**Product**
An enclosed desktop filament printer with two independent print heads.

**Who needs it and why**
- A rental firm lends printers to design offices, schools and workshops for weeks at a time.
- Units are moved often, run by beginners and turned round quickly between customers.
- Customers want two materials in one part, or two copies at once.

**Performance**
- Printed part up to 300 x 280 x 180 mm; two copies at once, each up to 150 mm wide
- Head speed 250 mm/s
- 0.2 mm layers, even over the whole plate
- Nozzles to 360 °C, print surface to 90 °C
- 5 kg on the print surface

**Size and handling**
- Bench space 950 x 850 mm, height 900 mm when shut
- At most 75 kg without filament
- People lift it by its lower edge, so that edge must bear the whole weight
- The print is visible while it runs
- The access door stays open by itself
- Spools and hot nozzle assemblies are changed without tools

**Must fit**
- 1.75 mm filament; two spools inside, each 200 mm across, 53 mm wide, 52 mm bore
- 100 to 240 V mains, IEC 60320 C14 inlet, 600 W
- Wired network and USB stick

**Environment and safety**
- Occupied rooms at 15 to 30 °C, with draughts and dust
- Exhaust air is filtered
- IEC 62368-1; all metal that can be touched is earthed

**Volume and cost**
- 400 a year
- Works cost under €4,000
- All tooling for the machine under €60,000

**Maker**
A mid-sized machine builder with its own machining, sheet-metal work and assembly. Its regular suppliers cover casting, moulding, plastics forming, extrusion, printing, coating, circuit boards and drive parts.

**Design reasoning**

**What the brief comes down to**

Three loads size the machine:
- The lift carries 5 kg of print and about 7.5 kg of its own parts: 12.5 x 9.81 = 123 N.
- The moving gantry weighs about 4.5 kg (estimate). Reaching 250 mm/s within 10 mm takes about 3 m/s², or 14 N.
- Hands lift the whole machine, about 660 N with its spools, by its lower edge.

**1. The heads move in x and y, the bed only in z**

A bed that shuttles in y would throw 12.5 kg about instead of 4.5 kg, and shake tall prints. The bed therefore only sinks, layer by layer.

Both heads share one gantry. A second gantry would need its own parking depth and another pair of y belts. Each head has its own motor and belt, and parks at x = 192 mm on its side. The other still reaches 165 mm past the middle, with 5 mm between the carriages.

**2. Rods stiff enough for an even layer**

- The X rods are two 10 mm shafts, 40 mm apart, one above the other. The pair resists the tilt of a nozzle that hangs 42 mm in front. One 1.1 kg head in the middle of the 480 mm span bends them by FL³/(192E·2I) = 0.03 mm with their ends held.
- The Y rods are 12 mm, with 431 mm between holders. With both heads on its side, one carries about 30 N. That bends it by 0.06 mm if its ends are held, and by 0.24 mm if they can turn. For that each end need only turn by FL²/16EI = 0.0016 rad, and a play of 0.03 mm in a holder's 18 mm bore would allow it. Retaining compound therefore fills the bores; the ends' moment of FL/8 = 1.6 N m loads it with only about 2.5 MPa. The rods are the weakest point for even layers.
- Round rods with ball bushings suit laser-cut walls. Profile rails would need machined seats along their whole length.

**3. Drives**

| Axis | Needs | Has |
|---|---|---|
| Gantry | 14 N | 70 N running, 105 N peak |
| Head | 1.1 kg x 3 m/s² = 3 N | 24 N running |
| Bed | 123 N | 1,000 N running |
| Filament | to be tested | 0.27 N m / 5.5 mm = 49 N |

A 26-tooth pulley moves a belt 52 mm a turn, so 250 mm/s is only 4.8 turns a second. The Y motor stands in the middle and drives a half shaft to each side, so both belts see the same twist. A belt on one side only would skew the gantry.

**4. A bed on three screws**

A bed hung from the rear wall would load its guides with 123 N x 0.27 m = 33 N m. Three ball screws of 4 mm lead stand around it instead, linked by one belt. With 2:1 reduction a motor turn moves the bed 2 mm, and a full step 0.01 mm. The screws also guide the bed, which saves rods but leaves it less stiff sideways. Ball screws can run back under load, so the motor has a spring-applied brake on its free shaft end.

The 8 mm glass lies loose on a 3 mm aluminium spreader. Heated by 70 K, the spreader grows about 0.7 mm in length and the glass about 0.3 mm; bonded together they would bow. Four sprung screws level the glass.

**5. Hot ends that come out by hand**

At 360 °C aluminium would soften, so the heater block is copper. A stainless heat break with a 0.4 mm neck wall keeps heat out of the finned block above. One thumb screw holds the assembly and one plug connects it. The screw bears on a slanted flat, which sets the nozzle's rotation and tightens under the feeder's push.

**6. A frame of flat plates**

Six 5 mm aluminium plates form base, floor, walls and top, and weigh about 29 kg. Steel of that thickness would add about 55 kg and break the mass limit. Tabs square the plates, and 24 identical threaded blocks hold them. A welded frame would need straightening and machining afterwards.

The base plate's edge lies within reach of the fingers. Four blocks tie the side shells' skirts to it, so each bears about 165 N when hands pull on the skirt. Feet of 37 mm leave the fingers 34 mm under the skirt; feet of 17 mm would leave 14 mm. A hand then also reaches the base plate's openings, so a guard with 6 mm slots keeps it from the bed's belt.

**7. Shells chosen for the tooling limit**

Injection moulds for covers over 700 mm long would overrun €60,000. At 400 a year the front, sides and roof are vacuum-formed from ABS and trimmed on a router. That asks for draft, generous radii and a single skin, here 3.5 mm.

**8. One clear door over front and top**

A single 4 mm acrylic pane covers front, slope and part of the roof, so prints and feeders are reached in one movement. A front door with a separate lid would need two sets of hinges and seals.

Open at 70°, two 100 N gas springs give 200 N x 76 mm = 15 N m, against 3.3 kg x 9.81 x 0.28 m = 9.1 N m of door. Shut, their lever is only 9 mm, so the door's weight keeps it closed.

**9. Power, air and cables**

The bed heater takes 400 W and the hot ends 40 W each. The controller holds the 24 V draw to 21 A, or 504 W. Electrics sit behind the rear wall, out of the chamber's heat. Air enters through a dust filter in the floor and leaves through a HEPA and carbon filter high in the right wall.

Each head has a drag chain of 30 links, 600 mm long. Its 3.6 mm looms are a fifth of the 18 mm bending radius. A third chain serves the bed, and two PTFE tubes guide the filament.

**Making**

- Laser-cut: plates, base guard, brackets, carrier, clear panels; bent where needed
- Milled: rod holders, bearing housings, carriages, feed and cooling blocks
- Turned: knobs, feed wheels, heat breaks, thumb screws, spool holders
- Sawn and tapped: joint blocks, shell bosses, skirt blocks
- Vacuum-formed and routed: front, sides and roof
- Printed in PA12: the two fan ducts, whose hollow bends cannot be milled
- Bought: motors, screws, rods, bushings, belts, chains, fans, supply, computer, screen, glass

**Assembly and service**

1. Join floor, rear wall and side walls.
2. Lower the finished bed with its screws into the floor bearings. Fit top blocks, belt and motor, then close the base and screw the guard under it. The motor's brake needs 24 V whenever the bed is moved.
3. Build the gantry with both heads on the bench and slide it in. Dowel the rod holders, then tighten the X rods, so that the Y rods set the gantry's width. The compound in the holders cures with the gantry at the rear, where it hardly bends the rods.
4. Fit the Y drive, chains, filters, top plate and electrics.
5. Fit shells, roof, back plate and windows, and the door last.

The right window is held by magnets and opens onto both spools.

**Check against the brief**

- Bench space: met, 831 x 729 x 821 mm with the inlet's switch. Open, the door reaches about 1.2 m high and swings 0.3 m forward.
- Mass: met on paper, 62 kg planned and perhaps 66 kg built; to be weighed.
- Part size: met. Nozzles cover 330 mm in x, the heater mat 320 mm in y, and the bed travels 206.9 mm. Two copies of 150 mm fit side by side with 30 mm between them.
- 250 mm/s: met on force; ringing to be tested.
- Even 0.2 mm layers: to be tested, because rods and glass sag. If the Y rods' ends could turn, their 0.24 mm alone would miss it; bonded into the holders, they sag 0.06 mm. Y rods of 16 mm would sag about 0.24 x (12/16)⁴ = 0.08 mm even with free ends, but need larger bushings and holders.
- 360 °C and 90 °C: to be tested, in rooms from 15 to 30 °C and with an eye on the electrics. The PA12 ducts end 8 mm from the heater block and melt near 180 °C; a heat shield or a metal mouth has to be worked out.
- 5 kg: met for lifting force. In the middle of the glass it adds nearly 0.1 mm of sag (FL³/48EI), to be tested. Without power the motor's detent and friction alone might let the bed sink. The brake holds 1 N m, and the bed needs 123 N x 2 mm / 2π = 0.04 N m of it.
- Lifting: to be tested, for the bonded skirt blocks and for the fingers, which have 34 mm under the skirt. The front shell and back plate have no such blocks; ties from their lower edges to the base plate have to be worked out.
- Visible print, door that stays open, tool-free changes: met.
- Spools, filament, network and USB: met. The holders' 51.6 mm lips pass the 52 mm bores, their seats are 53.5 mm wide, and 220 mm between centres clears 200 mm spools.
- Mains: met, the supply takes 88 to 264 V through a C14 inlet.
- 600 W: not shown. At the controller's limit of 504 W the supply must be 84% efficient; input to be measured, and the limit lowered if it isn't.
- Filtered exhaust, draughts and dust: both filters are fitted; their effect to be tested. The chamber isn't closed yet: unfiltered air can pass through the rear wall's slots and notches and in front of the floor plate's front edge. Seals for these gaps have to be worked out.
- IEC 62368-1: missed. Floor and back plate have earth leads. Five short ones tie the three walls to the floor, and top and base to the right wall, because painted joints alone are no sure contact; their resistance is to be measured. The button is of plastic, because the front earths nothing. Bed, gantry and both heads still rely on contact through their bearings, and the metal USB port has no earth at all. These five each need an earth lead of their own; how the leads find room in the drag chains has to be worked out. There is no door switch or emergency stop, so an open door gives access to moving and hot parts. A locking door switch must cut motors and heaters, and free the door only when all behind it is still and cool enough to touch; that costs waiting time. Which lock fits the door, where it sits and at what temperature it opens have to be worked out.
- Cost and tooling: not costed, which must be done before release. Formed shells, laser-cut plates and one common joint block serve them.

Two more faults stay open: the door falls shut from below about 34°, and the thin back plate will give when a mains plug is pushed in. The plate needs a brace behind the inlet, still to be drawn. Rotary dampers at the hinges must let the door down slowly, because the gas springs move only about 3 mm over its last 10°; their torque and the room for them between lid and roof have to be worked out, and the damping tested. Until the door comes down slowly, safe closing is missed.

The last five earth leads, the door switch, the dampers, the inlet's brace, the front and rear lifting ties, the fan ducts' heat shields or metal mouths and the chamber's seals aren't in the model below yet, and it can't be released without them.

design.py (build123d, millimetres) builds the pieces and their assembly, and ends with product, the parts list, where each made piece names the folder of its shop programs. Its other words: bodies: what moves as one, the first standing still; joins: how the copies of a body hold; joints: a tree, each at 0 in the pose drawn; stops: copies that meet at the end of a range; loops: pins that close a linkage; couples: gears, screws, belts and cables; cables: drawn only; order: each copy with the way it comes from, and how far; show: about six seconds of the product at work; bends: pressed aside as the other moves; carries: the load of its use; yearly: how many are made in a year; spec: the ratings, loads, sizes and flows of such a product; drives: what moves each axis; tools: tool points with their payload. Part 1 of 4:

FILE: design.py
"""Enclosed filament printer with two independent heads: x is its width, y its depth, z its height."""

import contextlib
import functools
import math
from collections import defaultdict

from build123d import *
from build123d.topology.shape_core import SkipClean


# ---------------------------------------------------------------- shell
HALF_W, FRONT_Y, BACK_Y, HEIGHT = 415.5, -361, 362, 801
SKIN, SEAM = 3.5, 0.6  # wall of the formed shells, gap between two of them
SKIRT_Z, SILL_Z, KNEE_Z, KINK_Z, SHOULDER_Z, BROW_Z = 14, 78, 134, 490, 612, 776
WAIST_Y, BROW_Y, ROOF_Y = -308, -204, -192
ROOF_RISE = (HEIGHT - BROW_Z) / (BACK_Y - BROW_Y)  # the roof rises to the rear
FACET = 0.4  # the pillars' outer facets gain so much width for each mm of depth
CORNER_R, RIM_R = 10, 7
ROOF_Z, EAVE_Z, EAVE_LEAN, CHINE_Z, CHINE_LEAN = 724, 736, 0.47, 39, 0.72
JAMB_X, JAMB_DRAFT, OPENING_X, OPENING_Z, FLANGE_Y = 274, 2.5, 250, 115, -288
GRIP_X, GRIP_Y, GRIP_Z = 70, -291, 86  # a fingertip hooks 14 behind the pane
SEAM_LINE = [(-332, SKIRT_Z), (-313, CHINE_Z, 12), (-313, SILL_Z, 20), (-262, KNEE_Z, 60), (-256, 330, 900), (-280, KINK_Z, 200), (-328, SHOULDER_Z, 10), (-211, ROOF_Z, 12)]  # y, z
SEAM_X = 340
SLOPE = math.degrees(math.atan2(BROW_Z - SHOULDER_Z, BROW_Y - FRONT_Y))
FOOT_SLOPE = math.degrees(math.atan2(KNEE_Z - SILL_Z, WAIST_Y - 3 - FRONT_Y))
PILLAR = Pos(JAMB_X, FRONT_Y) * Rot(0, 0, JAMB_DRAFT)  # a pillar's own axes, from the foot of its jamb
SCREEN = PILLAR * Pos(60, 0, SHOULDER_Z) * Rot(SLOPE, 0, 0) * Pos(0, 111)
BEZEL, DISPLAY, PICTURE = (104, 194), (98, 165), (87, 155)
KEYS = [PILLAR * Pos(x, 0, SILL_Z) * Rot(FOOT_SLOPE, 0, 0) * Pos(0, 42) for x in (23, 76)]  # on/off button, USB port
KEY_HOLE = 19
FRONT_LUG_Z, BACK_LUG_Z, LUG_X = (140, 300, 570), (100, 380, 680), 259
ROOF_SCREWS = [(s * 258, y) for s in (-1, 1) for y in (-150, 30)]
HINGE_X, HINGE_Y, HINGE_Z, HINGE_W, KNUCKLE, KNUCKLE_W = 157, 152, 769, 42, 8, 20
HINGE_SCREWS = [(s * HINGE_X + dx, HINGE_Y) for s in (-1, 1) for dx in (-13, 13)]
LID_BACK_Y, HATCH_BACK_Y = 167, 140
SCOOP_Y, SCOOP_Z, SCOOP_X, SCOOP_R, SCOOP_SWEEP = 55, 378, 362, 1055, 3700
WINDOW_Y, WINDOW_Z, WINDOW_W, WINDOW_H, WINDOW_BOW, WINDOW_R = 44, 316, 532, 506, 40, 45
LEDGE_X, LEDGE_W, REVEAL_DRAFT = 355, 26, 5
LEDGE_SCREWS = [(WINDOW_Y + a * 252, WINDOW_Z + b * 160) for a in (-1, 1) for b in (-1, 1)]
WINDOW_T, BACK_T, MAGNET_T, TAPE_T, WASHER_T, EARTH_LUG_T = 3, 2, 4, 0.2, 0.8, 1.5
NOTCH_R = 20  # finger notch of a window
BOSS_Y, BOSS_Z, BOSS_D = 120, 686, 20  # bosses bonded into a side shell, to either side of its scoop's middle
SKIRT_BLOCKS, SKIRT_BLOCK, SKIRT_BLOCK_X, SKIRT_SCREW = (-170, 290), (80, 12), 345, (31, 25)
SKIRT_SCREWS = [(s * (SKIRT_BLOCK_X + SKIRT_SCREW[0]), y + a * SKIRT_SCREW[1]) for s in (-1, 1) for y in SKIRT_BLOCKS for a in (-1, 1)]
LAP_Y, LAP_L, LAP_SECTION = 120, 440, [(0, -12), (0, -1), (-1, 7), (-3, 7), (-3, -12)]  # behind the roof's seam

# ---------------------------------------------------------------- frame
X, Y, Z = Vector(1, 0, 0), Vector(0, 1, 0), Vector(0, 0, 1)
SIDES = (-1, 1)
ON_END, HANGING = (Align.CENTER, Align.CENTER, Align.MIN), (Align.CENTER, Align.CENTER, Align.MAX)
PITCH = {2.5: 0.45, 3: 0.5, 4: 0.7, 5: 0.8, 6: 1, 12: 1}
CLEAR = {2.5: 2.9, 3: 3.4, 4: 4.5, 5: 5.5, 6: 6.6}
PLATE, WALL_X, REAR_Y, WALL_FRONT, WALL_BACK = 5, 297, 212, -280, 357
FOOT_H, FOOT_DROP, FLOOR_Z = 17, 20, 70  # the feet reach FOOT_DROP under the zero of all heights here, so that fingers get under the skirt
LIFT = Z * FOOT_DROP  # it stands the finished machine on the floor: copies, joints and cables are raised by it
BASE_Z, TOP_Z, OUTER_X, BAY_Y = FOOT_H + PLATE, ROOF_Z - PLATE, WALL_X + PLATE, REAR_Y + PLATE
STANDOFF_L, STANDOFF_THREAD, SPOOL_THREAD = LEDGE_X - SKIN - OUTER_X, 9, 18
FEET = [(s * 240, y) for s in SIDES for y in (-170, 290)]
GUARD_Y, GUARD_T, GUARD_SCREWS = -15, 1.5, [(a * 202, b * 232) for a in (-1, 0, 1) for b in (-1, 0, 1)]  # under the base plate's openings
EARTH_BONDS = [  # short earth leads across the plates' corners: the corner, and the ways that its two faces look
    *[(Vector(s * WALL_X, 300, FLOOR_Z), Z, X * -s) for s in SIDES], (Vector(-230, BAY_Y, FLOOR_Z), Z, Y),
    (Vector(WALL_X, 300, TOP_Z), -Z, -X), (Vector(OUTER_X, 100, BASE_Z), Z, X)]
BLOCK = 16
JOINTS = [  # a joint block's middle and the ways to its two plates
    *[((s * (WALL_X - 8), BAY_Y + 8, z), s * X, -Y) for s in SIDES for z in (130, 500, 695)],
    *[((s * (WALL_X - 8), y, FLOOR_Z - PLATE - 8), s * X, Z) for s in SIDES for y in (-250, 40, 320)],
    *[((s * (WALL_X - 8), y, BASE_Z + 8), s * X, -Z) for s in SIDES for y in (-110, 250)],
    *[((s * (OUTER_X + 8), y, TOP_Z - 8), -s * X, Z) for s in SIDES for y in (-130, 130, 320)],
    *[((s * 70, BAY_Y + 8, FLOOR_Z + 8), -Y, -Z) for s in SIDES]]
TAB, TAB_PLAY = 30, 0.2  # tabs in slots square the plates before their screws go in
TAB_ROOM = 1.4  # in place of the play, where a plate's edge or the joint blocks set a tab's place
EDGE_BREAK = 0.3  # chamfer on the cut edges of the large plates, from both faces
REAR_TABS, REAR_FOOT_TABS, FLOOR_TABS, WALL_TABS = (250, 600), (-200, 200), (-120, 180), (-30, 180)  # z, x, y, y
GUSSET_X, GUSSET_HOLE = 147, 24
GROMMETS = [(-24, 694), (24, 694)]
LOOM_SLOT_X, LOOM_SLOT_Z = 150, 414
LEAD_NOTCH_X, LEAD_NOTCH = 250, (10, 12)  # open at the rear wall's top edge, so that leads go in with their plugs on
TROUGH_Z, TROUGH_T, TROUGH_SCREW = 386, 1.5, 26
TROUGH_L, TROUGH_W, TROUGH_Y, REAR_TROUGH_L, REAR_TROUGH_W, REAR_TROUGH_X = 462, 55, -20, 58, 26, 212
TROUGH_HOLE, REAR_TROUGH_HOLE = 140, 22
CHAIN_W, CHAIN_H, CHAIN_R, CHAIN_PITCH, CHAIN_END, CHAIN_FLOOR, CHAIN_HOLES = 16.5, 15, 18, 20, 24, 2, (7, 17)  # drag chain, 10 x 10 inside
HEAD_CHAIN_LINKS, BED_CHAIN_LINKS = 30, 9
LOOM_D = CHAIN_R / 5  # drag-chain cable with six thin-walled cores of 0.25 mm2
CHAIN_X, CHAIN_Z = 211, 397  # first pin of a head's chain, on the rear wall
FOOT_HOLES = (16, 28)

# ---------------------------------------------------------------- door
DOOR_W, DOOR_T, LID_Z, DOOR_Y, DOOR_OPENS = 524, 4, 771, -309, 70
DOOR_LINE = [(DOOR_Y, 101.5), (DOOR_Y, KINK_Z, 100), (FRONT_Y, SHOULDER_Z - 2, 14), (BROW_Y - 2, LID_Z, 14), (HINGE_Y - KNUCKLE - 2, LID_Z)]
LEAF_REACH, HEEL_Y = 34, 13.5
HEEL_Z = Vector(KNUCKLE, -KNUCKLE - 2).rotate(Axis.Z, DOOR_OPENS).Y  # the leaf's heel meets the post when the door is up
LEAF_SCREWS = [(x, HINGE_Y - LEAF_REACH) for x, y in HINGE_SCREWS]
STRUT_X, STRUT_DROP, STRUT_HEAD_DROP, STRUT_TUBE, STRUT_STROKE, STRUT_RESERVE = 241, 24, 14, 120, 80, 5
STRUT_FOOT, STRUT_HEAD = (-89, TOP_Z - STRUT_DROP), (78, LID_Z - DOOR_T - STRUT_HEAD_DROP)  # y, z
STRUT_SHUT = math.dist(STRUT_FOOT, STRUT_HEAD)
STRUT_TRAVEL = ((Vector(STRUT_HEAD) - (HINGE_Y, HINGE_Z)).rotate(Axis.Z, -DOOR_OPENS) + (HINGE_Y, HINGE_Z) - STRUT_FOOT).length - STRUT_SHUT
LID_STRUT_SCREWS = [(s * (STRUT_X + 8 - x), STRUT_HEAD[0]) for s in SIDES for x in FOOT_HOLES]
TOP_STRUT_SCREWS = [(s * (STRUT_X + 5 + x), STRUT_FOOT[0]) for s in SIDES for x in FOOT_HOLES]
BUMPER_X, BUMPER_Z = 256, 200
LID_BUMPER, LID_BUMPER_H = (257.5, -170), 12  # the shut door's weight rests on these
RIB_END_Y, RIB_FOOT_Z, CROSS_RIB_Y, CROSS_RIB_H, DOUBLER = 136, 400, 98, 22, (520, 100)
DOUBLER_Y = DOOR_LINE[-1][0] - DOUBLER[1] / 2
UPSTAND_W, UPSTAND_SCREW = 530, (11, 749)  # x from a hinge's middle, z
SHOULDER_THREAD = 9.5  # ISO 7379, 6 mm shoulder

# ---------------------------------------------------------------- drives
BELT_T, BELT_W = 1, 6  # GT2
PULLEY_R = {20: 6.1, 26: 8, 40: 12.5}
NEMA17, NEMA23 = 31, 47.14  # hole squares
HOUSING_H, HOUSING_HOLE = 10, 17
SEAT_19, BUSHING_SEAT = 18.98, 19.02  # N7 for a 19 mm ring, H7 for an LM10L bushing
Z_SCREWS = [(-265, -190, Y), (265, -190, Y), (0, 180, X)]  # x, y, and the way that the flanges lie
Z_LEAD, Z_BELT, Z_MOTOR, Z_IDLER = 4, 52, (-150, 265), (-45, 155)
Z_TOP_H, Z_TOP_REACH, Z_STOP_X, Z_STOP_SPACER = 16, 32, 17, 12
Z_SPACER, Z_THREAD = FLOOR_Z - Z_BELT - 5, (Z_BELT - 20, Z_BELT - 11)  # between bearing and pulley; the M6 end for the lock nut
NUT_FLANGE, NUT_HOLES = 10, [(a * 15.6, b * 9) for a in SIDES for b in SIDES]  # flange of a 1004 ball nut, pitch circle 36
Y_ROD_X, Y_ROD_Z, Y_HOLDERS, HOLDER_W = 268, 457, (-246.5, 202.5), 18  # the holders are the gantry's hard stops; the rear ones stand clear of the rear wall
Y_ROD_L = round(Y_HOLDERS[1] - Y_HOLDERS[0] + HOLDER_W)
Y_BELT_X, Y_BELT_Z, Y_IDLER_Y, Y_SHAFT_Y = 278, 416, -262, 250
NEMA23_L, NEMA23_SHAFT, COUPLER_L, COUPLER_SCREW = 51, 21, 25, 6.5
BRAKE_R, BRAKE_L = 27, 36  # on the Z motor's back
Y_MOTOR_X = NEMA23_L / 2  # its face; the motor stands in the middle of the cross shaft
COUPLER_X, SHAFT_X, SHAFT_L = Y_MOTOR_X + NEMA23_SHAFT + 0.5, Y_MOTOR_X + NEMA23_SHAFT + 1, 249
HUB_SCREW, FLAT, FLAT_W = 8.5, 0.5, 10  # a pulley's set screw lies HUB_SCREW from its belt, on a flat
SHAFT_FLATS = (COUPLER_X + COUPLER_SCREW - SHAFT_X, Y_BELT_X - HUB_SCREW - SHAFT_X)
Y_BRACKET_SCREWS = [(Y_MOTOR_X + 22, Y_BELT_Z + dz) for dz in (-20, 20)]
BELT_PITCH, TOOTH_GAP, CLAMP_T, CLAMP_TEETH = 2, (1.2, 0.8), 3, 8  # gaps for the GT2 teeth in the belt clamps
X_CLAMP_GAPS, Y_CLAMP_GAPS = (-11, -2.4), (-4, 4)  # where they start and end, across the belt
Y_RANGE, X_PARK, X_REACH, Z_DOWN = (-133, 240), 192, 165, -65  # at full reach a head keeps 5 from the parked one

# ---------------------------------------------------------------- bed
CARRIER_Z, CARRIER_X, CARRIER_FRONT, CARRIER_BACK, CARRIER_R, SKIRT_H = 194, 288, -272, 204, 40, 21
GLASS, GLASS_Y, GLASS_Z, GLASS_T = (448, 345), -57.5, 224, 8
LEVEL_SCREWS = [(a * (GLASS[0] / 2 - 10), GLASS_Y + b * (GLASS[1] / 2 - 10), turn) for a, b, turn in ((1, 1, 0), (-1, 1, 90), (-1, -1, 180), (1, -1, 270))]
SPREADER_T, MAT_T, PAD_T, PAD_SQUEEZE = 3, 1.5, 1, 0.2
SEAT_Z, HOLDER_H, HOLDER_RECESS, CLIP_SCREW, CLIP_PAD = GLASS_Z - SPREADER_T, 8, 4, 15, 4
RIM_H = SPREADER_T + GLASS_T + PAD_T - PAD_SQUEEZE
BED_SPRING_L = SEAT_Z - HOLDER_H - CARRIER_Z
BED_CHAIN_X, BED_CHAIN_Z = 155, (221, 162)  # its first pin on the rear wall, and its last under the carrier
RIB_T, RIB_H, RIB_Y = 3, 28, REAR_Y - 2 * CHAIN_R - CHAIN_H  # the rib's rear face carries the chain
RIB_GAP = 0.5  # between each of its ends and the skirt
WIPER_X, WIPER_Y, WIPER_Z, WIPER_FOOT = 171, -274, 357, (18, 30)
WIPER_T, WIPER_REACH, WIPE = 4, 18, 0.5  # the blade stands WIPE over the nozzle's tip
WIPER_JOINT, WIPER_SCREWS = (232, 266), (243, 257)  # x: where arm and bracket overlap

# ---------------------------------------------------------------- gantry and heads
NOZZLE_X, NOZZLE_Y, NOZZLE_Z = 80, -122, 374
Z_UP = NOZZLE_Z - 0.1 - GLASS_Z - GLASS_T  # the carrier meets its three stops with the glass 0.1 under the nozzles
Z_TOP = CARRIER_Z + Z_UP + Z_STOP_SPACER + 4
HEAD_BACK, HEAD_HALF, X_ROD_Y, X_ROD_GAP = 29, 11, 42, 40  # from the nozzle
END_Y, END_DEPTH, END_IN, END_OUT, END_HALF = NOZZLE_Y + HEAD_BACK, 38, 28, 21, 32
X_ROD_SEAT, X_ROD_ROOM = 16, 1  # the rods end short of their seats' floors, so that the Y rods set the gantry's width
X_ROD_L = 2 * (Y_ROD_X - END_IN + X_ROD_SEAT - X_ROD_ROOM)
FLANGE_HOLES = [(a * 11.3, b * 11.3) for a in SIDES for b in SIDES]  # LMK12 flange
FLANGE_T, FLANGE_SINK = 6, (7.5, 4.1)  # its thickness, and the diameter and depth of its counterbores
X_MOTOR_Z, X_IDLER_X = 518, 242
X_BELT_Y = {-1: 39, 1: 48}  # from the nozzle
BELT_FLOOR = X_MOTOR_Z - PULLEY_R[26] - BELT_T - NOZZLE_Z
CLAMP_X, LUG_TOP = 24, BELT_FLOOR + 0.7 * BELT_T  # the clamp bears on the belt, not on its lug
X_SENSOR, HEAD_BUMPER_T = (-11, 27), 2  # on the gantry end; the heads meet on rubber
CLIP_LOOP, CLIP_T, GANTRY_CLIP, TOP_CLIP = (9, 4.2), 1.5, (240, X_MOTOR_Z + 19), (267, 55)  # cable clips: x, z on the idler plate and x, y on the top plate
HOT_LOW, HOT_TOP, SINK_Z = 5.5, 18.5, 21.5  # heater block, and the heat sink's underside
COOL_Z, FEED_Z, FEED_TOP, WHEEL_Y, WHEEL_Z, FEED_FRONT = 20, 71, 122, 6.4, 93, -21
FAN_Y, FAN_Z, FAN_HOLE, FAN_OUT, FAN_INTAKE = 5, 45.5, 16, 26, 37
FAN_WAYS, FAN_SLITS = (6, 6.2, 3.5), (15, 1.5, 2.5)  # across the fan housing's face: distance from its middle, width, depth
BLOWER_GAP, BLOWER_T, BLOWER_R, OUTLET_W = 4, 15, 23.5, 20  # the blower stands off on spacers, and the fan behind it breathes through the gap
AIR_HOLES, AIR_HOLE_Z = {12: -11, 14: 12}, 33  # diameter: y; they lead the air through the core to the inboard fins
DUCT_X, DUCT_SCREW = 16, (7, 14)  # the duct's mouth keeps 8 from the heater block
BLOWER_EARS = [(-20.5, 22), (20.5, -22)]
COOL_SCREWS, FEED_SCREWS = [(0, 38), (0, 46)], [(-5.5, 83), (5.5, 83)]
HEAD_BOARD_AT, HEAD_BOARD, YOKE_NOSE, YOKE_TAIL = (22, 83), (32, 44), 3.3, 8.2
THUMB_Z, PINCH_Y, PINCH_SCREW, HEATER_Y, SENSOR_Y, HEATER_Z = 28, -5.9, 15, 8.5, -5.6, (HOT_LOW + HOT_TOP) / 2
YOKE_STOP, ROLLER_WAY = PINCH_Y + YOKE_NOSE + 0.6, 2  # floors of the feed block's pocket
NECK_D, SHANK_R, SHANK_TOP, LINER_Z = 2.8, 2.98, 40, 42
WEDGE, WEDGE_L = 4, 6  # degrees and length of the heat break's flat
WEDGE_FOOT = Pos(0, FLAT - SHANK_R, THUMB_Z - WEDGE_L / 2) * Rot(WEDGE, 0, 0)
THUMB_SEAT = SHANK_R - FLAT + (WEDGE_L / 2 + 1.5) * math.tan(math.radians(WEDGE))
FEED_BORES, FEED_NOTCH = (2.2, 3), (8, 4, 14)  # above and below the wheel; width, height and depth of the notch on top
ANCHOR, ANCHOR_SCREW, ANCHOR_T = (50.5, 43, 49), (20.5, 10), 3  # outer corner of the chain's bracket, under the carriage
CHAIN_PIN = (ANCHOR[0] + CHAIN_H / 2, ANCHOR[1] - sum(CHAIN_HOLES) / 2, CHAIN_Z - NOZZLE_Z)
FIN_GAP, FIN_DEPTH, PINCH_POCKET, PINCH_SPRING_L = 1.6, 6, (7.5, 8.5), 16
PRINT_H = 138

# ---------------------------------------------------------------- electrics, filters, spools
SUPPLY, BOARD, COMPUTER = (210, 210), (20, 535), (-150, 560)  # x, z on the rear wall
SUPPLY_SCREWS = [(SUPPLY[0] + a * 32, SUPPLY[1] + b * 75) for a in SIDES for b in SIDES]
BOARD_SIZE = (220, 110)
BOARD_HOLES = [(a * (BOARD_SIZE[0] / 2 - 5), b * (BOARD_SIZE[1] / 2 - 5)) for a in SIDES for b in SIDES]
BOARD_SUPPORTS = [(9, -40), (0, 40), (100, -10)]  # they bear the push on the plugs
PLUGS = {  # on the motion board
    "supply": (-102.5, 13), "bed": (-102.5, -33), "bed sensor": (-18, -47), "loom 2": (-44, -47), "Z drive": (0, -47), "loom 1": (40, -47), "Y drive": (69, -47),
    "exhaust": (-60, 48), "Z home": (-42, 48), "right light": (-20, 48), "button": (5, 48), "left light": (40, 48), "Y home": (62, 48),
    "computer": (100, 6), "fan": (100, 30), "bay fan": (100, -30)}
DRIVERS, DRIVER_Y, BED_FUSE = {"E2": -48, "X2": -24, "X1": 20, "E1": 44}, -18, (-88, -26)  # on the motion board
STEPPER_DRIVES, DRIVE_HOLES = {"Z": (-65, 295), "Y": (15, 295)}, [(0, -56), (0, 56)]  # on the floor of the bay
BAY_FAN = (BOARD[0], BOARD[1] + DRIVER_Y)  # on the back plate, facing the drivers
HEAD_PLUGS, HEAD_BOARD_HOLES = {"loom": (0, -15), "hot end": (-7.5, 8.5), "fans": (7.5, 8.5), "motor": (0, 17)}, [(-11, 0), (11, 0)]
FAN_PLUG_PITCH = 1.5  # JST ZH: the heat sink's fan on pins 1 and 2, the blower on 3 and 4
HEAD_BOARD_SCREWS = [(HEAD_BOARD_AT[0] + a, HEAD_BOARD_AT[1] + b) for a, b in HEAD_BOARD_HOLES]
COMPUTER_HOLES = [(a * 24.5, b * 29) for a in SIDES for b in SIDES]  # 58 x 49 of a single-board computer
INLET, NETWORK, EARTH = (110, 130), (-60, 130), (110, 300)
MAINS_LOOP_Z, EARTH_LOOP_Z = 205, 175  # tops of the service loops of the back plate's leads
EXHAUST, INTAKE, FILTER, FILTER_T, FAN_80 = (90, 630), (-120, -110), 90, 22, 71.5  # y, z high in the right wall; x, y in the floor
FILTER_SCREWS = [(a * (FILTER / 2 + 2.2), b * (FILTER / 2 + 2.2)) for a, b in ((1, 0), (0, 1), (-1, 0), (0, -1))]  # their shanks locate the cartridge
Z_SENSOR, Z_SENSOR_OFF = (200, 354), 8
CAMERA_TURN, CAMERA_TILT, CAMERA_ROLL = 34, 56, 50  # they aim it, upright, at the middle of the layer being printed
CAMERA_MOUNT = Pos(205, REAR_Y, 668) * Rot(90, 0, 0) * Rot(0, 0, -90 - CAMERA_TURN)
CAMERA_SEAT = Rot(0, CAMERA_TILT, 0) * Pos(-30, 0, 3) * Rot(0, 0, 90 + CAMERA_ROLL)
CAMERA_FEET, CAMERA_EARS = [(16, -16), (16, 16)], [(-20, 0), (20, 0)]
SPOOLS = [(-70, WINDOW_Z), (150, WINDOW_Z)]  # y, z
TUBE_HOLES = [(280, 600), (300, 600)]  # y, z in the right wall
TUBE_INLETS = [(y - 70, 450) for y, z in SPOOLS]
FRONT_LOOM = (325, 560)  # y, z in the right wall; its grommet passes USB and video plugs
BED_LOOM, Z_LEAD_HOLE, BACK_EARTH = (BED_CHAIN_X, 385), (230, 365), (70, 100)  # x, z
BED_HOLE, BED_TIE_Y, BED_TIE_Z = (BED_CHAIN_X, 170), 135, 350


# ---------------------------------------------------------------- features that many pieces share
def at(origin, z=Z, x=None):
    return Location(Plane(origin, x_dir=x, z_dir=z))


def square(side):
    return [(a * side / 2, b * side / 2) for a in SIDES for b in SIDES]


def holes(d, *spots):
    with Locations(*spots):
        Circle(d / 2, mode=Mode.SUBTRACT)


def slots(length, width, *spots, turn=0):
    with Locations(*spots):
        SlotOverall(length, width, rotation=turn, mode=Mode.SUBTRACT)


def drill(d, depth, out, *spots, lead=0):
    """Holes from the face that looks along out; lead: a chamfer at the mouth."""
    with Locations(*(at(spot, out) for spot in spots)):
        Cylinder(d / 2, depth, align=HANGING, mode=Mode.SUBTRACT)
        if lead:
            Cone(d / 2, d / 2 + lead, lead, align=HANGING, mode=Mode.SUBTRACT)


def tap(d, depth, out, *spots, through=False):
    drill(d, depth, out, *spots)
    if not through:
        drill(round(d - PITCH[d], 2), depth + 2 * PITCH[d], out, *spots)


def span(x0, x1, y0, y1, z0, z1):
    return Solid.make_box(x1 - x0, y1 - y0, z1 - z0, Plane((x0, y0, z0)))


def cut(*limits):
    add(span(*limits), mode=Mode.SUBTRACT)


def turned(*profile):
    """A solid of revolution about z from (radius, z) points."""
    revolve(Face(Wire.make_polygon([(r, 0, z) for r, z in profile])), Axis.Z)


def strip(corners, t):
    """The section of a bent sheet: one face runs through the corners (x, y, radius), the other lies t to its right."""
    points = [Vector(c[:2]) for c in corners]
    ways = [(b - a).normalized() for a, b in zip(points, points[1:])]
    right = [Vector(w.Y, -w.X) * t for w in ways]
    other = [points[0] + right[0]]
    other += [p + (a + b) / (1 + u.dot(v)) for p, a, b, u, v in zip(points[1:], right, right[1:], ways, ways[1:])]
    other += [points[-1] + right[-1]]
    radii = [(c[2] + math.copysign(1, u.cross(v).Z) * t,) for c, u, v in zip(corners[1:], ways, ways[1:])]
    return rounded_outline([*corners, *reversed([(p.X, p.Y, *r) for p, r in zip(other, [(), *radii, ()])])])


def mirrored(shape):
    with BuildPart() as other_hand:
        add(shape.mirror(Plane.YZ), clean=False)
    return other_hand.part


# ---------------------------------------------------------------- shell
def rounded_outline(corners):
    """A face through (x, y) or (x, y, radius) corners."""
    face = Face(Wire.make_polygon([c[:2] for c in corners]))
    for x, y, r in (c for c in corners if len(c) == 3):
        face = face.fillet_2d(r, [face.vertices().sort_by_distance((x, y, 0))[0]])
    return face if face.normal_at().Z > 0 else -face


def inset(face, by):
    return Face(face.outer_wire().offset_2d(-by, kind=Kind.INTERSECTION)) if by else face


def across(face, half=500):
    """A side view (y, z) drawn out over the whole width."""
    return Solid.extrude(Plane.YZ.offset(-half) * face, (2 * half, 0, 0))


def new_edges_of(solid, *sources):
    """The edges of a solid where the faces of two of its sources meet."""
    return [e for e in solid.edges() if all(s.shell().distance_to(e @ 0.43) < 1e-3 for s in sources)]


def profile_body(t, start=-100):
    """Sill, waist, shoulder and slope of the right pillar, t under the outer face; it stands square to the drafted jamb."""
    face = inset(rounded_outline([
        (-290, -20), (-357, 24, 25), (FRONT_Y, SILL_Z, 16), (WAIST_Y - 3, KNEE_Z, 30), (WAIST_Y, 330, 2000), (WAIST_Y - 4, KINK_Z, 120),
        (FRONT_Y, SHOULDER_Z, 16), (BROW_Y, BROW_Z, 20), (-160, BROW_Z + (-160 - BROW_Y) * ROOF_RISE), (-160, -20)]), t)
    return Pos(JAMB_X, FRONT_Y) * Rot(0, 0, JAMB_DRAFT) * Pos(0, -FRONT_Y) * Solid.extrude(Plane.YZ.offset(start) * face, (200 - start, 0, 0))


def facet_body(t):
    """The right pillar's outer facet: its corner line, drawn out backward and outward."""
    way = Vector(FACET, 1, 0).normalized()
    reach = lambda x, y: (x - FACET * y) * way.Y
    with BuildSketch() as view:
        with BuildLine():
            knee, kink = (reach(378, WAIST_Y - 3), KNEE_Z), (reach(368, WAIST_Y - 4), KINK_Z)
            Polyline(knee, (reach(394, FRONT_Y), SILL_Z), (reach(380, -357), -40), (-300, -40), (-300, 900),
                     (reach(386, -85), 900), (reach(395, FRONT_Y), SHOULDER_Z), kink)
            ThreePointArc(kink, (reach(353, WAIST_Y), 325), knee)
        make_face()
        for z, r in ((SILL_Z, 20), (KNEE_Z, 40), (KINK_Z, 150), (SHOULDER_Z, 20)):
            fillet(view.vertices().filter_by(lambda v: abs(v.Y - z) < 0.01), r)
    start = Plane(origin=way * -500, x_dir=(way.Y, -way.X, 0), z_dir=-way)
    return Solid.extrude(start * inset(view.face(), t), way * 1300)


def flank_body(t, corners):
    """A front view (x, z) of the right half, drawn out over the whole depth."""
    return Solid.extrude(Plane.XZ.offset(450) * inset(rounded_outline(corners), t), (0, 900, 0))


def front_body(t, ease=0):
    """The right half of the front, solid behind a face that lies t under the outer one; a forming tool has its radii eased."""
    pillar = profile_body(t, t)
    jamb = pillar.faces().sort_by(Axis.X)[0]
    pillar = pillar.fillet(RIM_R - t + ease, [e for e in jamb.edges() if (e @ 0.5).Y < -165 and (e @ 0.5).Z > -10])
    pillar = (pillar & facet_body(t) & Pos(0, -400, 4) * Box(500, 225, 900, align=Align.MIN)).solid()
    pillar = pillar.fillet(CORNER_R - t + ease, new_edges_of(pillar, profile_body(t), facet_body(t)))
    wall = across(inset(rounded_outline([
        (-290, -20), (-357, 24, 25), (FRONT_Y, SILL_Z, 16), (-313, 99, 12), (FLANGE_Y, 101, 4), (FLANGE_Y, 604, 30),
        (ROOF_Y + 40, ROOF_Z + SKIN + 51), (ROOF_Y + 60, -20)]), t))
    mouth = Plane((0, GRIP_Y - 70 + t, GRIP_Z + 28), (-1, 0, 0), (0, 1, 0)) * RectangleRounded(2 * (GRIP_X + 3 + t), 2 * (32 + t), 16 + t).face()
    grip = Solid.extrude_taper(mouth, (0, 70, 0), 4)
    grip = grip.fillet(8 + t, grip.faces().sort_by(Axis.Y)[-1].edges())
    recess = ((wall & span(0, JAMB_X + RIM_R, -400, -175, 4, 900)) - grip).solid()
    recess = recess.fillet(6 - t + ease, new_edges_of(recess, wall, grip))
    beside = PILLAR * span(-40, t, -40, 200, 60, 900)
    air = (beside - wall).solid()
    air = air.fillet(3 + t, [e for e in new_edges_of(air, wall, beside) if abs((PILLAR.inverse() * Pos(e @ 0.5)).position.X - t) < 1e-4])
    blend = (profile_body(RIM_R + t, -10) & span(0, JAMB_X + RIM_R, -400, -175, 70, 900)) - air
    return (pillar + recess + blend).solid()


def window_outline(less=0):
    """Straight sides, bowed head and foot; y and z about its middle."""
    y, z = WINDOW_W / 2, WINDOW_H / 2
    with BuildSketch() as outline:
        with BuildLine():
            ThreePointArc((-y, z - WINDOW_BOW), (0, z), (y, z - WINDOW_BOW))
            Line((y, z - WINDOW_BOW), (y, WINDOW_BOW - z))
            ThreePointArc((y, WINDOW_BOW - z), (0, -z), (-y, WINDOW_BOW - z))
            Line((-y, WINDOW_BOW - z), (-y, z - WINDOW_BOW))
        make_face()
        fillet(outline.vertices(), WINDOW_R)
    return inset(outline.face(), less)


def side_body(t, ease=0):
    """The right side, solid behind a face that lies t under the outer one."""
    body = flank_body(t, [(300, -100), (HALF_W - 139 * CHINE_LEAN, CHINE_Z - 139), (HALF_W, CHINE_Z, 8), (HALF_W, 900), (300, 900)])
    dish = (Pos(SCOOP_R - SCOOP_SWEEP, 0) * Circle(SCOOP_R + t) & Pos(-SCOOP_SWEEP, 0) * Rectangle(200, 1000)).face()
    scoop = Pos(SCOOP_X + SCOOP_SWEEP, SCOOP_Y, SCOOP_Z) * Rot(0, 0, -12) * Solid.revolve(Plane.XZ * dish, 24, Axis.Z)
    body = (body - scoop).solid()
    lean, depth = math.tan(math.radians(REVEAL_DRAFT)), 80
    mouth = Plane((LEDGE_X + depth, WINDOW_Y, WINDOW_Z), (0, -1, 0), (-1, 0, 0)) * window_outline(-depth * lean - t * math.hypot(1, lean))
    reveal = Solid.extrude_taper(mouth, (-depth - t, 0, 0), REVEAL_DRAFT)
    reveal = reveal.fillet(2 + t, reveal.faces().sort_by(Axis.X)[0].edges())
    cut = (body - reveal).solid()
    return (cut.fillet(RIM_R - t + ease, new_edges_of(cut, body, reveal)) & facet_body(t)).solid()


def roof_body(t):
    """The right half of the roof, solid under a face that lies t under the outer one."""
    flank = flank_body(t, [(-50, 600), (HALF_W + 0.05 * (ROOF_Z - 600), 600), (HALF_W - 0.05 * (EAVE_Z - ROOF_Z), EAVE_Z, 12), (HALF_W - 0.6 - EAVE_LEAN * 164, EAVE_Z + 164), (-50, 900)])
    top = across(inset(rounded_outline([(-300, 690), (-300, BROW_Z - 96 * ROOF_RISE), (BACK_Y + 40, HEIGHT + 40 * ROOF_RISE), (BACK_Y + 40, 690)]), t))
    body = (flank & top).solid()
    body = body.fillet(CORNER_R - t, [e for e in new_edges_of(body, flank, top) if e.center().Z > 760 and e.center().X > 300])
    floor = Pos(0, LID_BACK_Y - 300, ROOF_Z + SKIN - t) * RectangleRounded(2 * (JAMB_X - 8 + t), 2 * (300 + t), 12 + t).face()
    pocket = Solid.extrude_taper(floor, (0, 0, 100), -2)
    pocket = pocket.fillet(3 + t, pocket.faces().sort_by(Axis.Z)[0].edges())
    cut = (body - pocket).solid()
    return (cut.fillet(RIM_R - t, [e for e in new_edges_of(cut, body, pocket) if e.bounding_box().min.Z > 760]) & facet_body(t)).solid()


def screen_hole():
    with BuildSketch() as hole:
        RectangleRounded(DISPLAY[0] + 2, DISPLAY[1] + 2, 3.5)
    return SCREEN * hole.face()


def door_opening():
    return rounded_outline([(-OPENING_X, OPENING_Z, 10), (OPENING_X, OPENING_Z, 10), (OPENING_X, 850), (-OPENING_X, 850)])


def behind_seam():
    (y, z), (y1, z1, _) = SEAM_LINE[:2]
    return rounded_outline([(2 * y - y1, 2 * z - z1), *SEAM_LINE[1:], (0, ROOF_Z), (0, 2 * z - z1)])


def make_front_shell():
    half = (front_body(0) & span(0, HALF_W, -400, ROOF_Y, SKIRT_Z, 850)) - front_body(SKIN)
    half -= Solid.extrude(Plane.YZ.offset(SEAM_X) * behind_seam(), (200, 0, 0))
    with BuildPart() as shell:
        add(half)
        mirror(about=Plane.YZ)
        extrude(Plane.XZ.offset(100) * door_opening(), amount=300, mode=Mode.SUBTRACT)
        extrude(screen_hole(), amount=6, both=True, mode=Mode.SUBTRACT)
        with Locations(*KEYS):
            Cylinder(KEY_HOLE / 2, 12, mode=Mode.SUBTRACT)
        drill(CLEAR[4], 6, -Y, *[(s * LUG_X, FLANGE_Y - 1, z) for s in SIDES for z in FRONT_LUG_Z])
    return shell.part


def side_region():
    return rounded_outline([*((y + SEAM, z - SEAM * (z == ROOF_Z), *r) for y, z, *r in SEAM_LINE), (BACK_Y, ROOF_Z - SEAM), (BACK_Y, SKIRT_Z)])


def window_opening():
    """What the ledge leaves open; it is cut back behind the window's finger notch."""
    relief = Pos(4 + NOTCH_R - WINDOW_W / 2, 0) * Circle(NOTCH_R)
    return Pos(WINDOW_Y, WINDOW_Z) * (window_outline(LEDGE_W) + relief).face()


@functools.cache
def make_right_shell():
    hatch = Plane.YZ.offset(LEDGE_X + 1) * window_opening()
    with BuildSketch(Plane.YZ.offset(LEDGE_X + 1)) as screw_holes, Locations(*LEDGE_SCREWS):
        Circle(CLEAR[4] / 2)
    with SkipClean():
        skin = (side_body(0) & Solid.extrude(Plane.YZ.offset(LEDGE_X - 10) * side_region(), (100, 0, 0))) - side_body(SKIN)
        with BuildPart() as shell:
            add(skin, clean=False)
            for opening in (hatch, screw_holes.sketch):
                extrude(opening, amount=-6, mode=Mode.SUBTRACT, clean=False)
    return shell.part


def make_left_shell():
    return mirrored(make_right_shell())


def hatch_outline(half_width):
    return rounded_outline([(-half_width, -400), (half_width, -400), (half_width, HATCH_BACK_Y, 10), (-half_width, HATCH_BACK_Y, 10)])


def make_roof():
    half = (roof_body(0) & span(0, 500, ROOF_Y + SEAM, BACK_Y, ROOF_Z, 850)) - roof_body(SKIN)
    with BuildPart() as roof:
        add(half)
        mirror(about=Plane.YZ)
        extrude(Pos(0, 0, ROOF_Z - 1) * hatch_outline(OPENING_X), amount=6, mode=Mode.SUBTRACT)
        drill(CLEAR[4], 6, Z, *[(x, y, ROOF_Z + 5) for x, y in ROOF_SCREWS])
        drill(CLEAR[5], 6, Z, *[(x, y, ROOF_Z + 5) for x, y in HINGE_SCREWS])
    return roof.part


def make_window():
    with BuildPart() as window:
        with BuildSketch():
            add(window_outline(1.5))
            with Locations((-WINDOW_W / 2, 0)):
                Circle(NOTCH_R, mode=Mode.SUBTRACT)
        extrude(amount=WINDOW_T)
    return window.part


def make_bezel():
    with BuildPart() as bezel:
        with BuildSketch():
            RectangleRounded(*BEZEL, 5)
            RectangleRounded(*PICTURE, 2, mode=Mode.SUBTRACT)
        extrude(amount=2)
    return bezel.part


def make_standoff():
    with BuildPart() as standoff:
        Cylinder(5, STANDOFF_L, align=ON_END)
        chamfer(standoff.edges().filter_by(GeomType.CIRCLE), 0.5)
        tap(4, STANDOFF_THREAD, Z, (0, 0, STANDOFF_L))
        tap(4, STANDOFF_THREAD, -Z, (0, 0, 0))
    return standoff.part


def scoop_inside(dy):
    """The right shell's inner face at a boss, dy from the scoop's middle: its x, and the way outward, square to it."""
    lean = math.asin((BOSS_Z - SCOOP_Z) / (SCOOP_R + SKIN))
    radius = SCOOP_SWEEP - SCOOP_R + (SCOOP_R + SKIN) * math.cos(lean)
    turn = math.asin(dy / radius)
    return SCOOP_X + SCOOP_SWEEP - radius * math.cos(turn), Vector(math.cos(lean) * math.cos(turn), -math.cos(lean) * math.sin(turn), -math.sin(lean))


BOSS_L, BOSS_MITRE = round(scoop_inside(BOSS_Y)[0] - OUTER_X - 0.1, 1), round(scoop_inside(BOSS_Y)[1].get_angle(X), 1)
SKIRT_BLOCK_L = round(HALF_W - CHINE_LEAN * (CHINE_Z - BASE_Z - SKIRT_BLOCK[1] / 2) - SKIN * math.hypot(1, CHINE_LEAN) - SKIRT_BLOCK_X - 0.1, 1)


def make_shell_boss():
    with BuildPart() as boss:  # its mitred end is bonded into a side shell
        Cylinder(BOSS_D / 2, BOSS_L + BOSS_D, align=ON_END)
        split(bisect_by=Plane(Pos(0, 0, BOSS_L) * Rot(0, -BOSS_MITRE, 0)), keep=Keep.BOTTOM)
        tap(5, 14, -Z, (0, 0, 0))
    return boss.part


def make_skirt_block():
    """Bonded inside a side shell's skirt and screwed to the base plate: hands that lift the machine by the skirt bear on the frame."""
    length, high = SKIRT_BLOCK
    lean = CHINE_LEAN * high / 2
    with BuildPart() as block:
        extrude(Plane.XZ * rounded_outline([(0, 0), (SKIRT_BLOCK_L - lean, 0), (SKIRT_BLOCK_L + lean, high), (0, high)]), amount=length / 2, both=True)
        tap(5, high, -Z, *[(SKIRT_SCREW[0], a * SKIRT_SCREW[1], 0) for a in SIDES], through=True)
    return block.part


def make_eave_lap():
    with BuildPart() as lap:  # bonded to a side shell, it keeps the roof's eave flush
        extrude(rounded_outline(LAP_SECTION), amount=LAP_L / 2, both=True)
    return lap.part


def make_back_plate():
    with BuildPart() as plate:
        with BuildSketch():
            with BuildLine():
                Polyline((410.5, 672), (410, 733), (378, 795.5), (0, 795.5), (0, SKIRT_Z), (391.5, SKIRT_Z), (410.5, 40), (410.5, 84))
                ThreePointArc((410.5, 84), (369.5, SCOOP_Z), (410.5, 672))
            make_face()
            mirror(about=Plane.YZ)
            holes(CLEAR[4], *[(s * LUG_X, z) for s in SIDES for z in BACK_LUG_Z])
            with Locations((SUPPLY[0], 600), (SUPPLY[0], 290), (-150, 140)), GridLocations(1, 10, 1, 9):
                SlotOverall(90, 5, mode=Mode.SUBTRACT)
            with Locations(BAY_FAN, (340, EXHAUST[1])), GridLocations(1, 8, 1, 9):
                SlotOverall(60, 5, mode=Mode.SUBTRACT)
            holes(CLEAR[4], *around(BAY_FAN, square(FAN_80)))
            with Locations(INLET):
                RectangleRounded(28, 48, 2, mode=Mode.SUBTRACT)
                holes(CLEAR[3], (-20, 0), (20, 0))
            holes(KEY_HOLE + 0.4, NETWORK)
            holes(CLEAR[4], BACK_EARTH)
        extrude(amount=BACK_T)
    return plate.part


# ---------------------------------------------------------------- door
def make_door():
    with BuildPart() as door:
        extrude(Plane.YZ * strip(DOOR_LINE, DOOR_T), amount=DOOR_W / 2, both=True)
        drill(CLEAR[4], DOOR_T, Z, *[(x, y, LID_Z) for x, y in LEAF_SCREWS + LID_STRUT_SCREWS])
    return door.part


def make_door_rib():
    """It follows the door's inner face, and keeps the open door from sagging."""
    under = ROOF_Z + SKIN + LID_BUMPER_H
    inner = [(RIB_END_Y, under), (-194, under, 20), (-326, 603, 20), (DOOR_Y + 13, KINK_Z), (DOOR_Y + 8, RIB_FOOT_Z)]
    with BuildPart() as rib:
        with BuildSketch():
            add(rounded_outline([(DOOR_Y, RIB_FOOT_Z), *DOOR_LINE[1:-1], (RIB_END_Y, LID_Z), *inner]))
            add(strip(DOOR_LINE, DOOR_T), mode=Mode.SUBTRACT)
        extrude(amount=DOOR_T)
    return rib.part


def make_door_cross_rib():
    with BuildPart() as rib:
        with BuildSketch():
            Rectangle(DOOR_W - 2 * DOOR_T, CROSS_RIB_H)
        extrude(amount=DOOR_T)
    return rib.part


def make_door_doubler():
    """It doubles the lid where hinges and gas springs load it; the bonded door is annealed."""
    with BuildPart() as doubler:
        with BuildSketch():
            RectangleRounded(*DOUBLER, 5)
            holes(CLEAR[4], *[(x, y - DOUBLER_Y) for x, y in LEAF_SCREWS + LID_STRUT_SCREWS])
        extrude(amount=DOOR_T)
    return doubler.part


def make_hatch_upstand():
    """It shuts the space between the roof's ledge and the lid's rear edge."""
    high = LID_Z - DOOR_T - 0.5 - ROOF_Z - SKIN
    with BuildPart() as upstand:
        with BuildSketch():
            RectangleRounded(UPSTAND_W, high, 4, align=(Align.CENTER, Align.MIN))
            with Locations(*[(s * HINGE_X, high) for s in SIDES]):
                RectangleRounded(HINGE_W + 1, 12, 1, mode=Mode.SUBTRACT)
            holes(4, *[(s * HINGE_X + a * UPSTAND_SCREW[0], UPSTAND_SCREW[1] - ROOF_Z - SKIN) for s in SIDES for a in SIDES])
        extrude(amount=DOOR_T)
    return upstand.part


def make_right_door_seal():
    """A clear lip along the door's edge, as it lies against the jamb and the roof."""
    x, jamb = DOOR_W / 2, lambda y: JAMB_X - 0.3 - (y - FRONT_Y) * math.tan(math.radians(JAMB_DRAFT))
    line = [(DOOR_Y, DOOR_LINE[0][1] + 5), *DOOR_LINE[1:-1], (HATCH_BACK_Y - 0.5, LID_Z)]
    plan = [(x, FRONT_Y), (jamb(FRONT_Y), FRONT_Y), (jamb(ROOF_Y), ROOF_Y), (x + 5, ROOF_Y + 20), (x + 5, HATCH_BACK_Y), (x, HATCH_BACK_Y)]
    with BuildPart() as seal:
        extrude(Plane.YZ.offset(x) * strip(line, DOOR_T), amount=14, dir=X)
        extrude(Plane.YZ.offset(x + 1) * strip(line, DOOR_T - 1), amount=14, dir=X, mode=Mode.SUBTRACT)
        extrude(rounded_outline(plan), amount=HEIGHT, mode=Mode.INTERSECT)
    return seal.part


def make_left_door_seal():
    return mirrored(make_right_door_seal())


def make_hinge_post():
    height = HINGE_Z - ROOF_Z - SKIN
    with BuildPart() as post:
        with BuildSketch(Plane.YZ):
            Circle(KNUCKLE)
            Rectangle(2 * KNUCKLE, height, align=(Align.CENTER, Align.MAX))
        extrude(amount=HINGE_W / 2, both=True)
        cut(-KNUCKLE_W / 2 - 0.2, KNUCKLE_W / 2 + 0.2, -10, 10, -KNUCKLE - 2, 10)
        drill(6, HINGE_W, X, (HINGE_W / 2, 0, 0))
        tap(5, 14, -Z, (-13, 0, -height), (13, 0, -height))
        tap(3, 8, -Y, *[(a * UPSTAND_SCREW[0], -KNUCKLE, UPSTAND_SCREW[1] - HINGE_Z) for a in SIDES])
    return post.part


def make_hinge_leaf():
    under = LID_Z - DOOR_T - HINGE_Z
    with BuildPart() as leaf:
        with BuildSketch(Plane.YZ):
            Circle(KNUCKLE)
            Rectangle(KNUCKLE, KNUCKLE, align=Align.MAX)
            Polygon((0, 0), (KNUCKLE, 0), (KNUCKLE, HEEL_Z), (HEEL_Y, HEEL_Z), (HEEL_Y, KNUCKLE), (0, KNUCKLE), align=None)
        extrude(amount=KNUCKLE_W / 2, both=True)
        x, neck, shoulder = HINGE_W / 2, KNUCKLE_W / 2, -KNUCKLE - 5.5
        half = [(neck, -KNUCKLE), (neck, shoulder, 3.2), (x, shoulder, 2), (x, -48, 4)]
        extrude(Pos(0, 0, -KNUCKLE) * rounded_outline([*half, *((-a, *rest) for a, *rest in reversed(half))]), amount=KNUCKLE + under)
        drill(6.03, KNUCKLE_W, X, (neck, 0, 0))
        tap(4, KNUCKLE + under, Z, (-13, -LEAF_REACH, under), (13, -LEAF_REACH, under), through=True)
    return leaf.part


def angle(leg, foot, width, t, bend=90):
    """A bent angle with its outer corner on the y axis: the foot runs along +x, and the leg rises toward +z."""
    tip = Vector(-leg, 0).rotate(Axis.Z, -bend)
    extrude(Plane.XZ * strip([(tip.X, tip.Y), (0, 0, 2 * t), (foot, 0)], -t), amount=width / 2, both=True)


def strut_bracket(drop, hole):
    with BuildPart() as bracket:
        angle(drop + 8, 36, 20, 3)
        tap(5, 3, -X, (0, 0, drop), through=True)
        drill(hole, 3, -Z, *[(x, 0, 0) for x in FOOT_HOLES])
    return bracket.part


def make_strut_bracket():
    return strut_bracket(STRUT_DROP, CLEAR[4])


def make_door_bracket():
    return strut_bracket(STRUT_HEAD_DROP, 4)


def make_lug():
    with BuildPart() as lug:
        angle(WALL_X - LUG_X + 8, 36, 20, 3)
        tap(4, 3, -X, (0, 0, WALL_X - LUG_X), through=True)
        tap(4, 3, -Z, *[(x, 0, 0) for x in FOOT_HOLES], through=True)
    return lug.part


def make_strut_tube():
    with BuildPart() as tube:
        Box(12, 9.8, 12)
        fillet(tube.edges().filter_by(Axis.Y), 5)
        with Locations((0, 0, 6)):
            Cylinder(4, 9, align=ON_END)
        with Locations((0, 0, 15)):
            Cylinder(7.5, STRUT_TUBE - 15, align=ON_END)
        drill(6.05, 10, Y, (0, 5, 0))
        drill(6.05, 8, Z, (0, 0, STRUT_TUBE))
        drill(12.05, STRUT_STROKE + 8, Z, (0, 0, STRUT_TUBE - 8))
    return tube.part


def make_strut_rod():
    with BuildPart() as rod:
        Box(12, 9.8, 12)
        fillet(rod.edges().filter_by(Axis.Y), 5)
        piston = STRUT_SHUT - STRUT_TUBE + 8 + STRUT_STROKE - STRUT_RESERVE
        Cylinder(3, piston, align=ON_END)
        with Locations((0, 0, piston)):
            Cylinder(6, 8, align=ON_END)
        drill(6.05, 10, Y, (0, 5, 0))
    return rod.part


# ---------------------------------------------------------------- frame
def joint_screws():
    """Where each joint block's two screw heads bear, and the way that they come from."""
    return [(Vector(middle) + way * (BLOCK / 2 + PLATE) + first.cross(second) * along, way)
            for middle, first, second in JOINTS for way, along in ((first, -8), (second, 8))]


def joint_holes(axis, low, across):
    """The joint screws' holes in the plate that starts at low along axis, in the two coordinates named."""
    return [tuple(getattr(spot, name) for name in across) for spot, way in joint_screws()
            if abs(way.dot(axis)) > 0.9 and abs(spot.dot(axis) - low - PLATE / 2) < PLATE]


def bond_lugs():
    """Where each earth bond's two lugs lie, the way that they face, and the way to their lead."""
    return [lug for corner, up, out in EARTH_BONDS for lug in ((corner + out * 35, up, -out), (corner + up * 30, out, -up))]


def bond_holes(axis, low, across):
    """The lugs' tapped holes in the plate that starts at low along axis, in the two coordinates named."""
    return [tuple(getattr(spot, name) for name in across) for spot, face, lead in bond_lugs()
            if abs(face.dot(axis)) > 0.9 and abs(spot.dot(axis) - low - PLATE / 2) < PLATE]


def flange_spots(x, y, way, spots):
    return [(x + a * way.X - b * way.Y, y + a * way.Y + b * way.X) for a, b in spots]


def housing_spots():
    return [spot for screw in Z_SCREWS for spot in flange_spots(*screw, [(-HOUSING_HOLE, 0), (HOUSING_HOLE, 0)])]


def around(middle, spots):
    return [(middle[0] + a, middle[1] + b) for a, b in spots]


def tabs(*spots, turn=0):
    with Locations(*spots):
        Rectangle(TAB, PLATE, rotation=turn)


def tab_slots(*spots, turn=0, along=TAB_PLAY, across=TAB_PLAY):
    with Locations(*spots):
        Rectangle(TAB + along, PLATE + across, rotation=turn, mode=Mode.SUBTRACT)


def on_walls(along):
    """The middles of both side walls' sections, at these places along them."""
    return [(s * (WALL_X + PLATE / 2), place) for s in SIDES for place in along]


def make_joint_block():
    with BuildPart() as block:
        Box(BLOCK, BLOCK, 2 * BLOCK)
        tap(5, BLOCK, X, (BLOCK / 2, 0, -8), through=True)
        tap(5, BLOCK, Y, (0, BLOCK / 2, 8), through=True)
    return block.part


def make_base_plate():
    with BuildPart() as plate:
        with BuildSketch():
            add(rounded_outline([(-385, -322, 15), (385, -322, 15), (385, WALL_BACK, 5), (-385, WALL_BACK, 5)]))
            holes(CLEAR[5], *joint_holes(Z, FOOT_H, "XY"), *SKIRT_SCREWS)
            tab_slots(*on_walls(WALL_TABS), turn=90)
            holes(6, *FEET)
            holes(4, *around((0, GUARD_Y), GUARD_SCREWS), *bond_holes(Z, FOOT_H, "XY"))
            with Locations((-105, -135), (105, -135), (-105, 105), (105, 105)):
                RectangleRounded(180, 210, 15, mode=Mode.SUBTRACT)
        extrude(amount=PLATE)
    return plate.part


def make_base_guard():
    """Its slots let air through the base plate's openings, but no finger to the bed's belt."""
    with BuildPart() as guard:
        with BuildSketch():
            RectangleRounded(420, 480, 5)
            holes(CLEAR[4], *GUARD_SCREWS)
            with Locations((-105, -120), (105, -120), (-105, 120), (105, 120)), GridLocations(88, 12, 2, 17):
                SlotOverall(80, 6, mode=Mode.SUBTRACT)
        extrude(amount=GUARD_T)
    return guard.part


def make_floor_plate():
    with BuildPart() as plate:
        with BuildSketch():
            add(rounded_outline([(-WALL_X, WALL_FRONT), (WALL_X, WALL_FRONT), (WALL_X, WALL_BACK), (-WALL_X, WALL_BACK)]))
            holes(CLEAR[5], *joint_holes(Z, FLOOR_Z - PLATE, "XY"))
            tabs(*on_walls(FLOOR_TABS), turn=90)
            tab_slots(*[(x, REAR_Y + PLATE / 2) for x in REAR_FOOT_TABS])
            holes(15, *[(x, y) for x, y, way in Z_SCREWS])
            holes(38.5, Z_MOTOR)
            holes(4, *housing_spots(), *around(Z_MOTOR, square(NEMA23)), EARTH, *bond_holes(Z, FLOOR_Z - PLATE, "XY"))
            holes(4, *around(INTAKE, FILTER_SCREWS), *[spot for drive in STEPPER_DRIVES.values() for spot in around(drive, DRIVE_HOLES)])
            with Locations(INTAKE), GridLocations(1, 14, 1, 6):
                SlotOverall(78, 8, mode=Mode.SUBTRACT)
            slots(16, CLEAR[5], Z_IDLER, turn=60)
        extrude(amount=PLATE)
    return plate.part

def side_wall(s):
    with BuildPart() as wall:
        with BuildSketch():
            add(rounded_outline([(WALL_FRONT, BASE_Z), (WALL_BACK, BASE_Z), (WALL_BACK, TOP_Z), (-188, TOP_Z), (WALL_FRONT, 615, 10)]))
            holes(CLEAR[5], *joint_holes(X, WALL_X if s > 0 else -OUTER_X, "YZ"))
            tabs(*[(y, z + PLATE / 2) for y in WALL_TABS for z in (FOOT_H, TOP_Z)])
            tab_slots(*[(y, FLOOR_Z - PLATE / 2) for y in FLOOR_TABS], along=TAB_ROOM, across=TAB_ROOM)
            tab_slots(*[(REAR_Y + PLATE / 2, z) for z in REAR_TABS], turn=90, along=TAB_ROOM)
            holes(CLEAR[5], *[(y, Y_ROD_Z + dz) for y in Y_HOLDERS for dz in (-8, 8)], *[(SCOOP_Y + a * BOSS_Y, BOSS_Z) for a in SIDES])
            holes(3, *[(y, Y_ROD_Z) for y in Y_HOLDERS])  # reamed for the rod holders' dowels
            holes(CLEAR[4], *[(Z_SCREWS[0][1] + dy, Z_TOP + Z_TOP_H / 2) for dy in (-9, 9)], *LEDGE_SCREWS)
            holes(CLEAR[4], *[(FLANGE_Y + SKIN + dy, z) for z in FRONT_LUG_Z for dy in FOOT_HOLES])
            holes(CLEAR[4], *[(BACK_Y - BACK_T - dy, z) for z in BACK_LUG_Z for dy in FOOT_HOLES])
            holes(4, *[(Y_SHAFT_Y, Y_BELT_Z + dz) for dz in (-HOUSING_HOLE, HOUSING_HOLE)])
            holes(CLEAR[3], *[(WIPER_Y + dy, WIPER_Z) for dy in WIPER_FOOT])
            holes(4, *[(TROUGH_Y + a * TROUGH_HOLE, TROUGH_Z + TROUGH_SCREW) for a in SIDES])
            holes(15, (Y_SHAFT_Y, Y_BELT_Z))
            holes(4, *bond_holes(X, WALL_X if s > 0 else -OUTER_X, "YZ"))
            slots(12, CLEAR[5], (Y_IDLER_Y, Y_BELT_Z))
            if s > 0:
                holes(CLEAR[6], *SPOOLS)
                holes(9, *TUBE_HOLES)
                holes(4, *[(y, z + dz) for y, z in TUBE_INLETS for dz in FOOT_HOLES])
                holes(28, FRONT_LOOM)
                holes(4, *around(EXHAUST, FILTER_SCREWS + square(FAN_80)))
                holes(76, EXHAUST)
        extrude(amount=PLATE)
    return wall.part


def make_left_wall():
    return side_wall(-1)


def make_right_wall():
    return side_wall(1)


def make_rear_wall():
    with BuildPart() as wall:
        with BuildSketch():
            add(rounded_outline([(-WALL_X, FLOOR_Z), (WALL_X, FLOOR_Z), (WALL_X, TOP_Z), (-WALL_X, TOP_Z)]))
            holes(CLEAR[5], *joint_holes(Y, REAR_Y, "XZ"), *[(s * GUSSET_X, TOP_Z - GUSSET_HOLE) for s in SIDES])
            holes(CLEAR[4], *[(dx, Z_TOP + Z_TOP_H / 2) for dx in (-9, 9)], *SUPPLY_SCREWS)
            holes(9, *GROMMETS)
            tabs(*on_walls(REAR_TABS), turn=90)
            tabs(*[(x, FLOOR_Z - PLATE / 2) for x in REAR_FOOT_TABS])
            slots(2 * LEAD_NOTCH[1], LEAD_NOTCH[0], *[(s * LEAD_NOTCH_X, TOP_Z) for s in SIDES], turn=90)
            holes(14, Z_LEAD_HOLE, BED_LOOM)
            holes(4, *bond_holes(Y, REAR_Y, "XZ"))
            holes(4, *Y_BRACKET_SCREWS, *[(spot.X, spot.Z) for spot in ((CAMERA_MOUNT * Pos(foot)).position for foot in CAMERA_FEET)])
            holes(4, *[(s * REAR_TROUGH_X + a * REAR_TROUGH_HOLE, TROUGH_Z + TROUGH_SCREW) for s in SIDES for a in SIDES])
            holes(3, *[(s * (CHAIN_X - d), CHAIN_Z) for s in SIDES for d in CHAIN_HOLES], *[(BED_CHAIN_X, BED_CHAIN_Z[0] + d) for d in CHAIN_HOLES])
            holes(3, *around(BOARD, BOARD_HOLES), Z_SENSOR)
            holes(2.5, *around(COMPUTER, COMPUTER_HOLES))
            slots(26, 16, *[(s * LOOM_SLOT_X, LOOM_SLOT_Z) for s in SIDES])
            slots(34, 12, *[(s * Y_BELT_X, Y_BELT_Z) for s in SIDES], turn=90)
        extrude(amount=PLATE)
    return wall.part


def make_top_plate():
    with BuildPart() as plate:
        with BuildSketch():
            add(rounded_outline([(-320, -188, 5), (320, -188, 5), (320, WALL_BACK, 5), (-320, WALL_BACK, 5)]))
            add(hatch_outline(OPENING_X + 1), mode=Mode.SUBTRACT)
            holes(CLEAR[5], *joint_holes(Z, TOP_Z, "XY"), *HINGE_SCREWS, *[(s * GUSSET_X, REAR_Y - GUSSET_HOLE) for s in SIDES])
            holes(4, *ROOF_SCREWS, *TOP_STRUT_SCREWS, *bond_holes(Z, TOP_Z, "XY"))
            holes(3, *[(s * TOP_CLIP[0], TOP_CLIP[1]) for s in SIDES])
            tab_slots(*on_walls(WALL_TABS), turn=90)
            with Locations((-135, 287), (135, 287)):
                RectangleRounded(240, 90, 15, mode=Mode.SUBTRACT)
        extrude(amount=PLATE)
    return plate.part
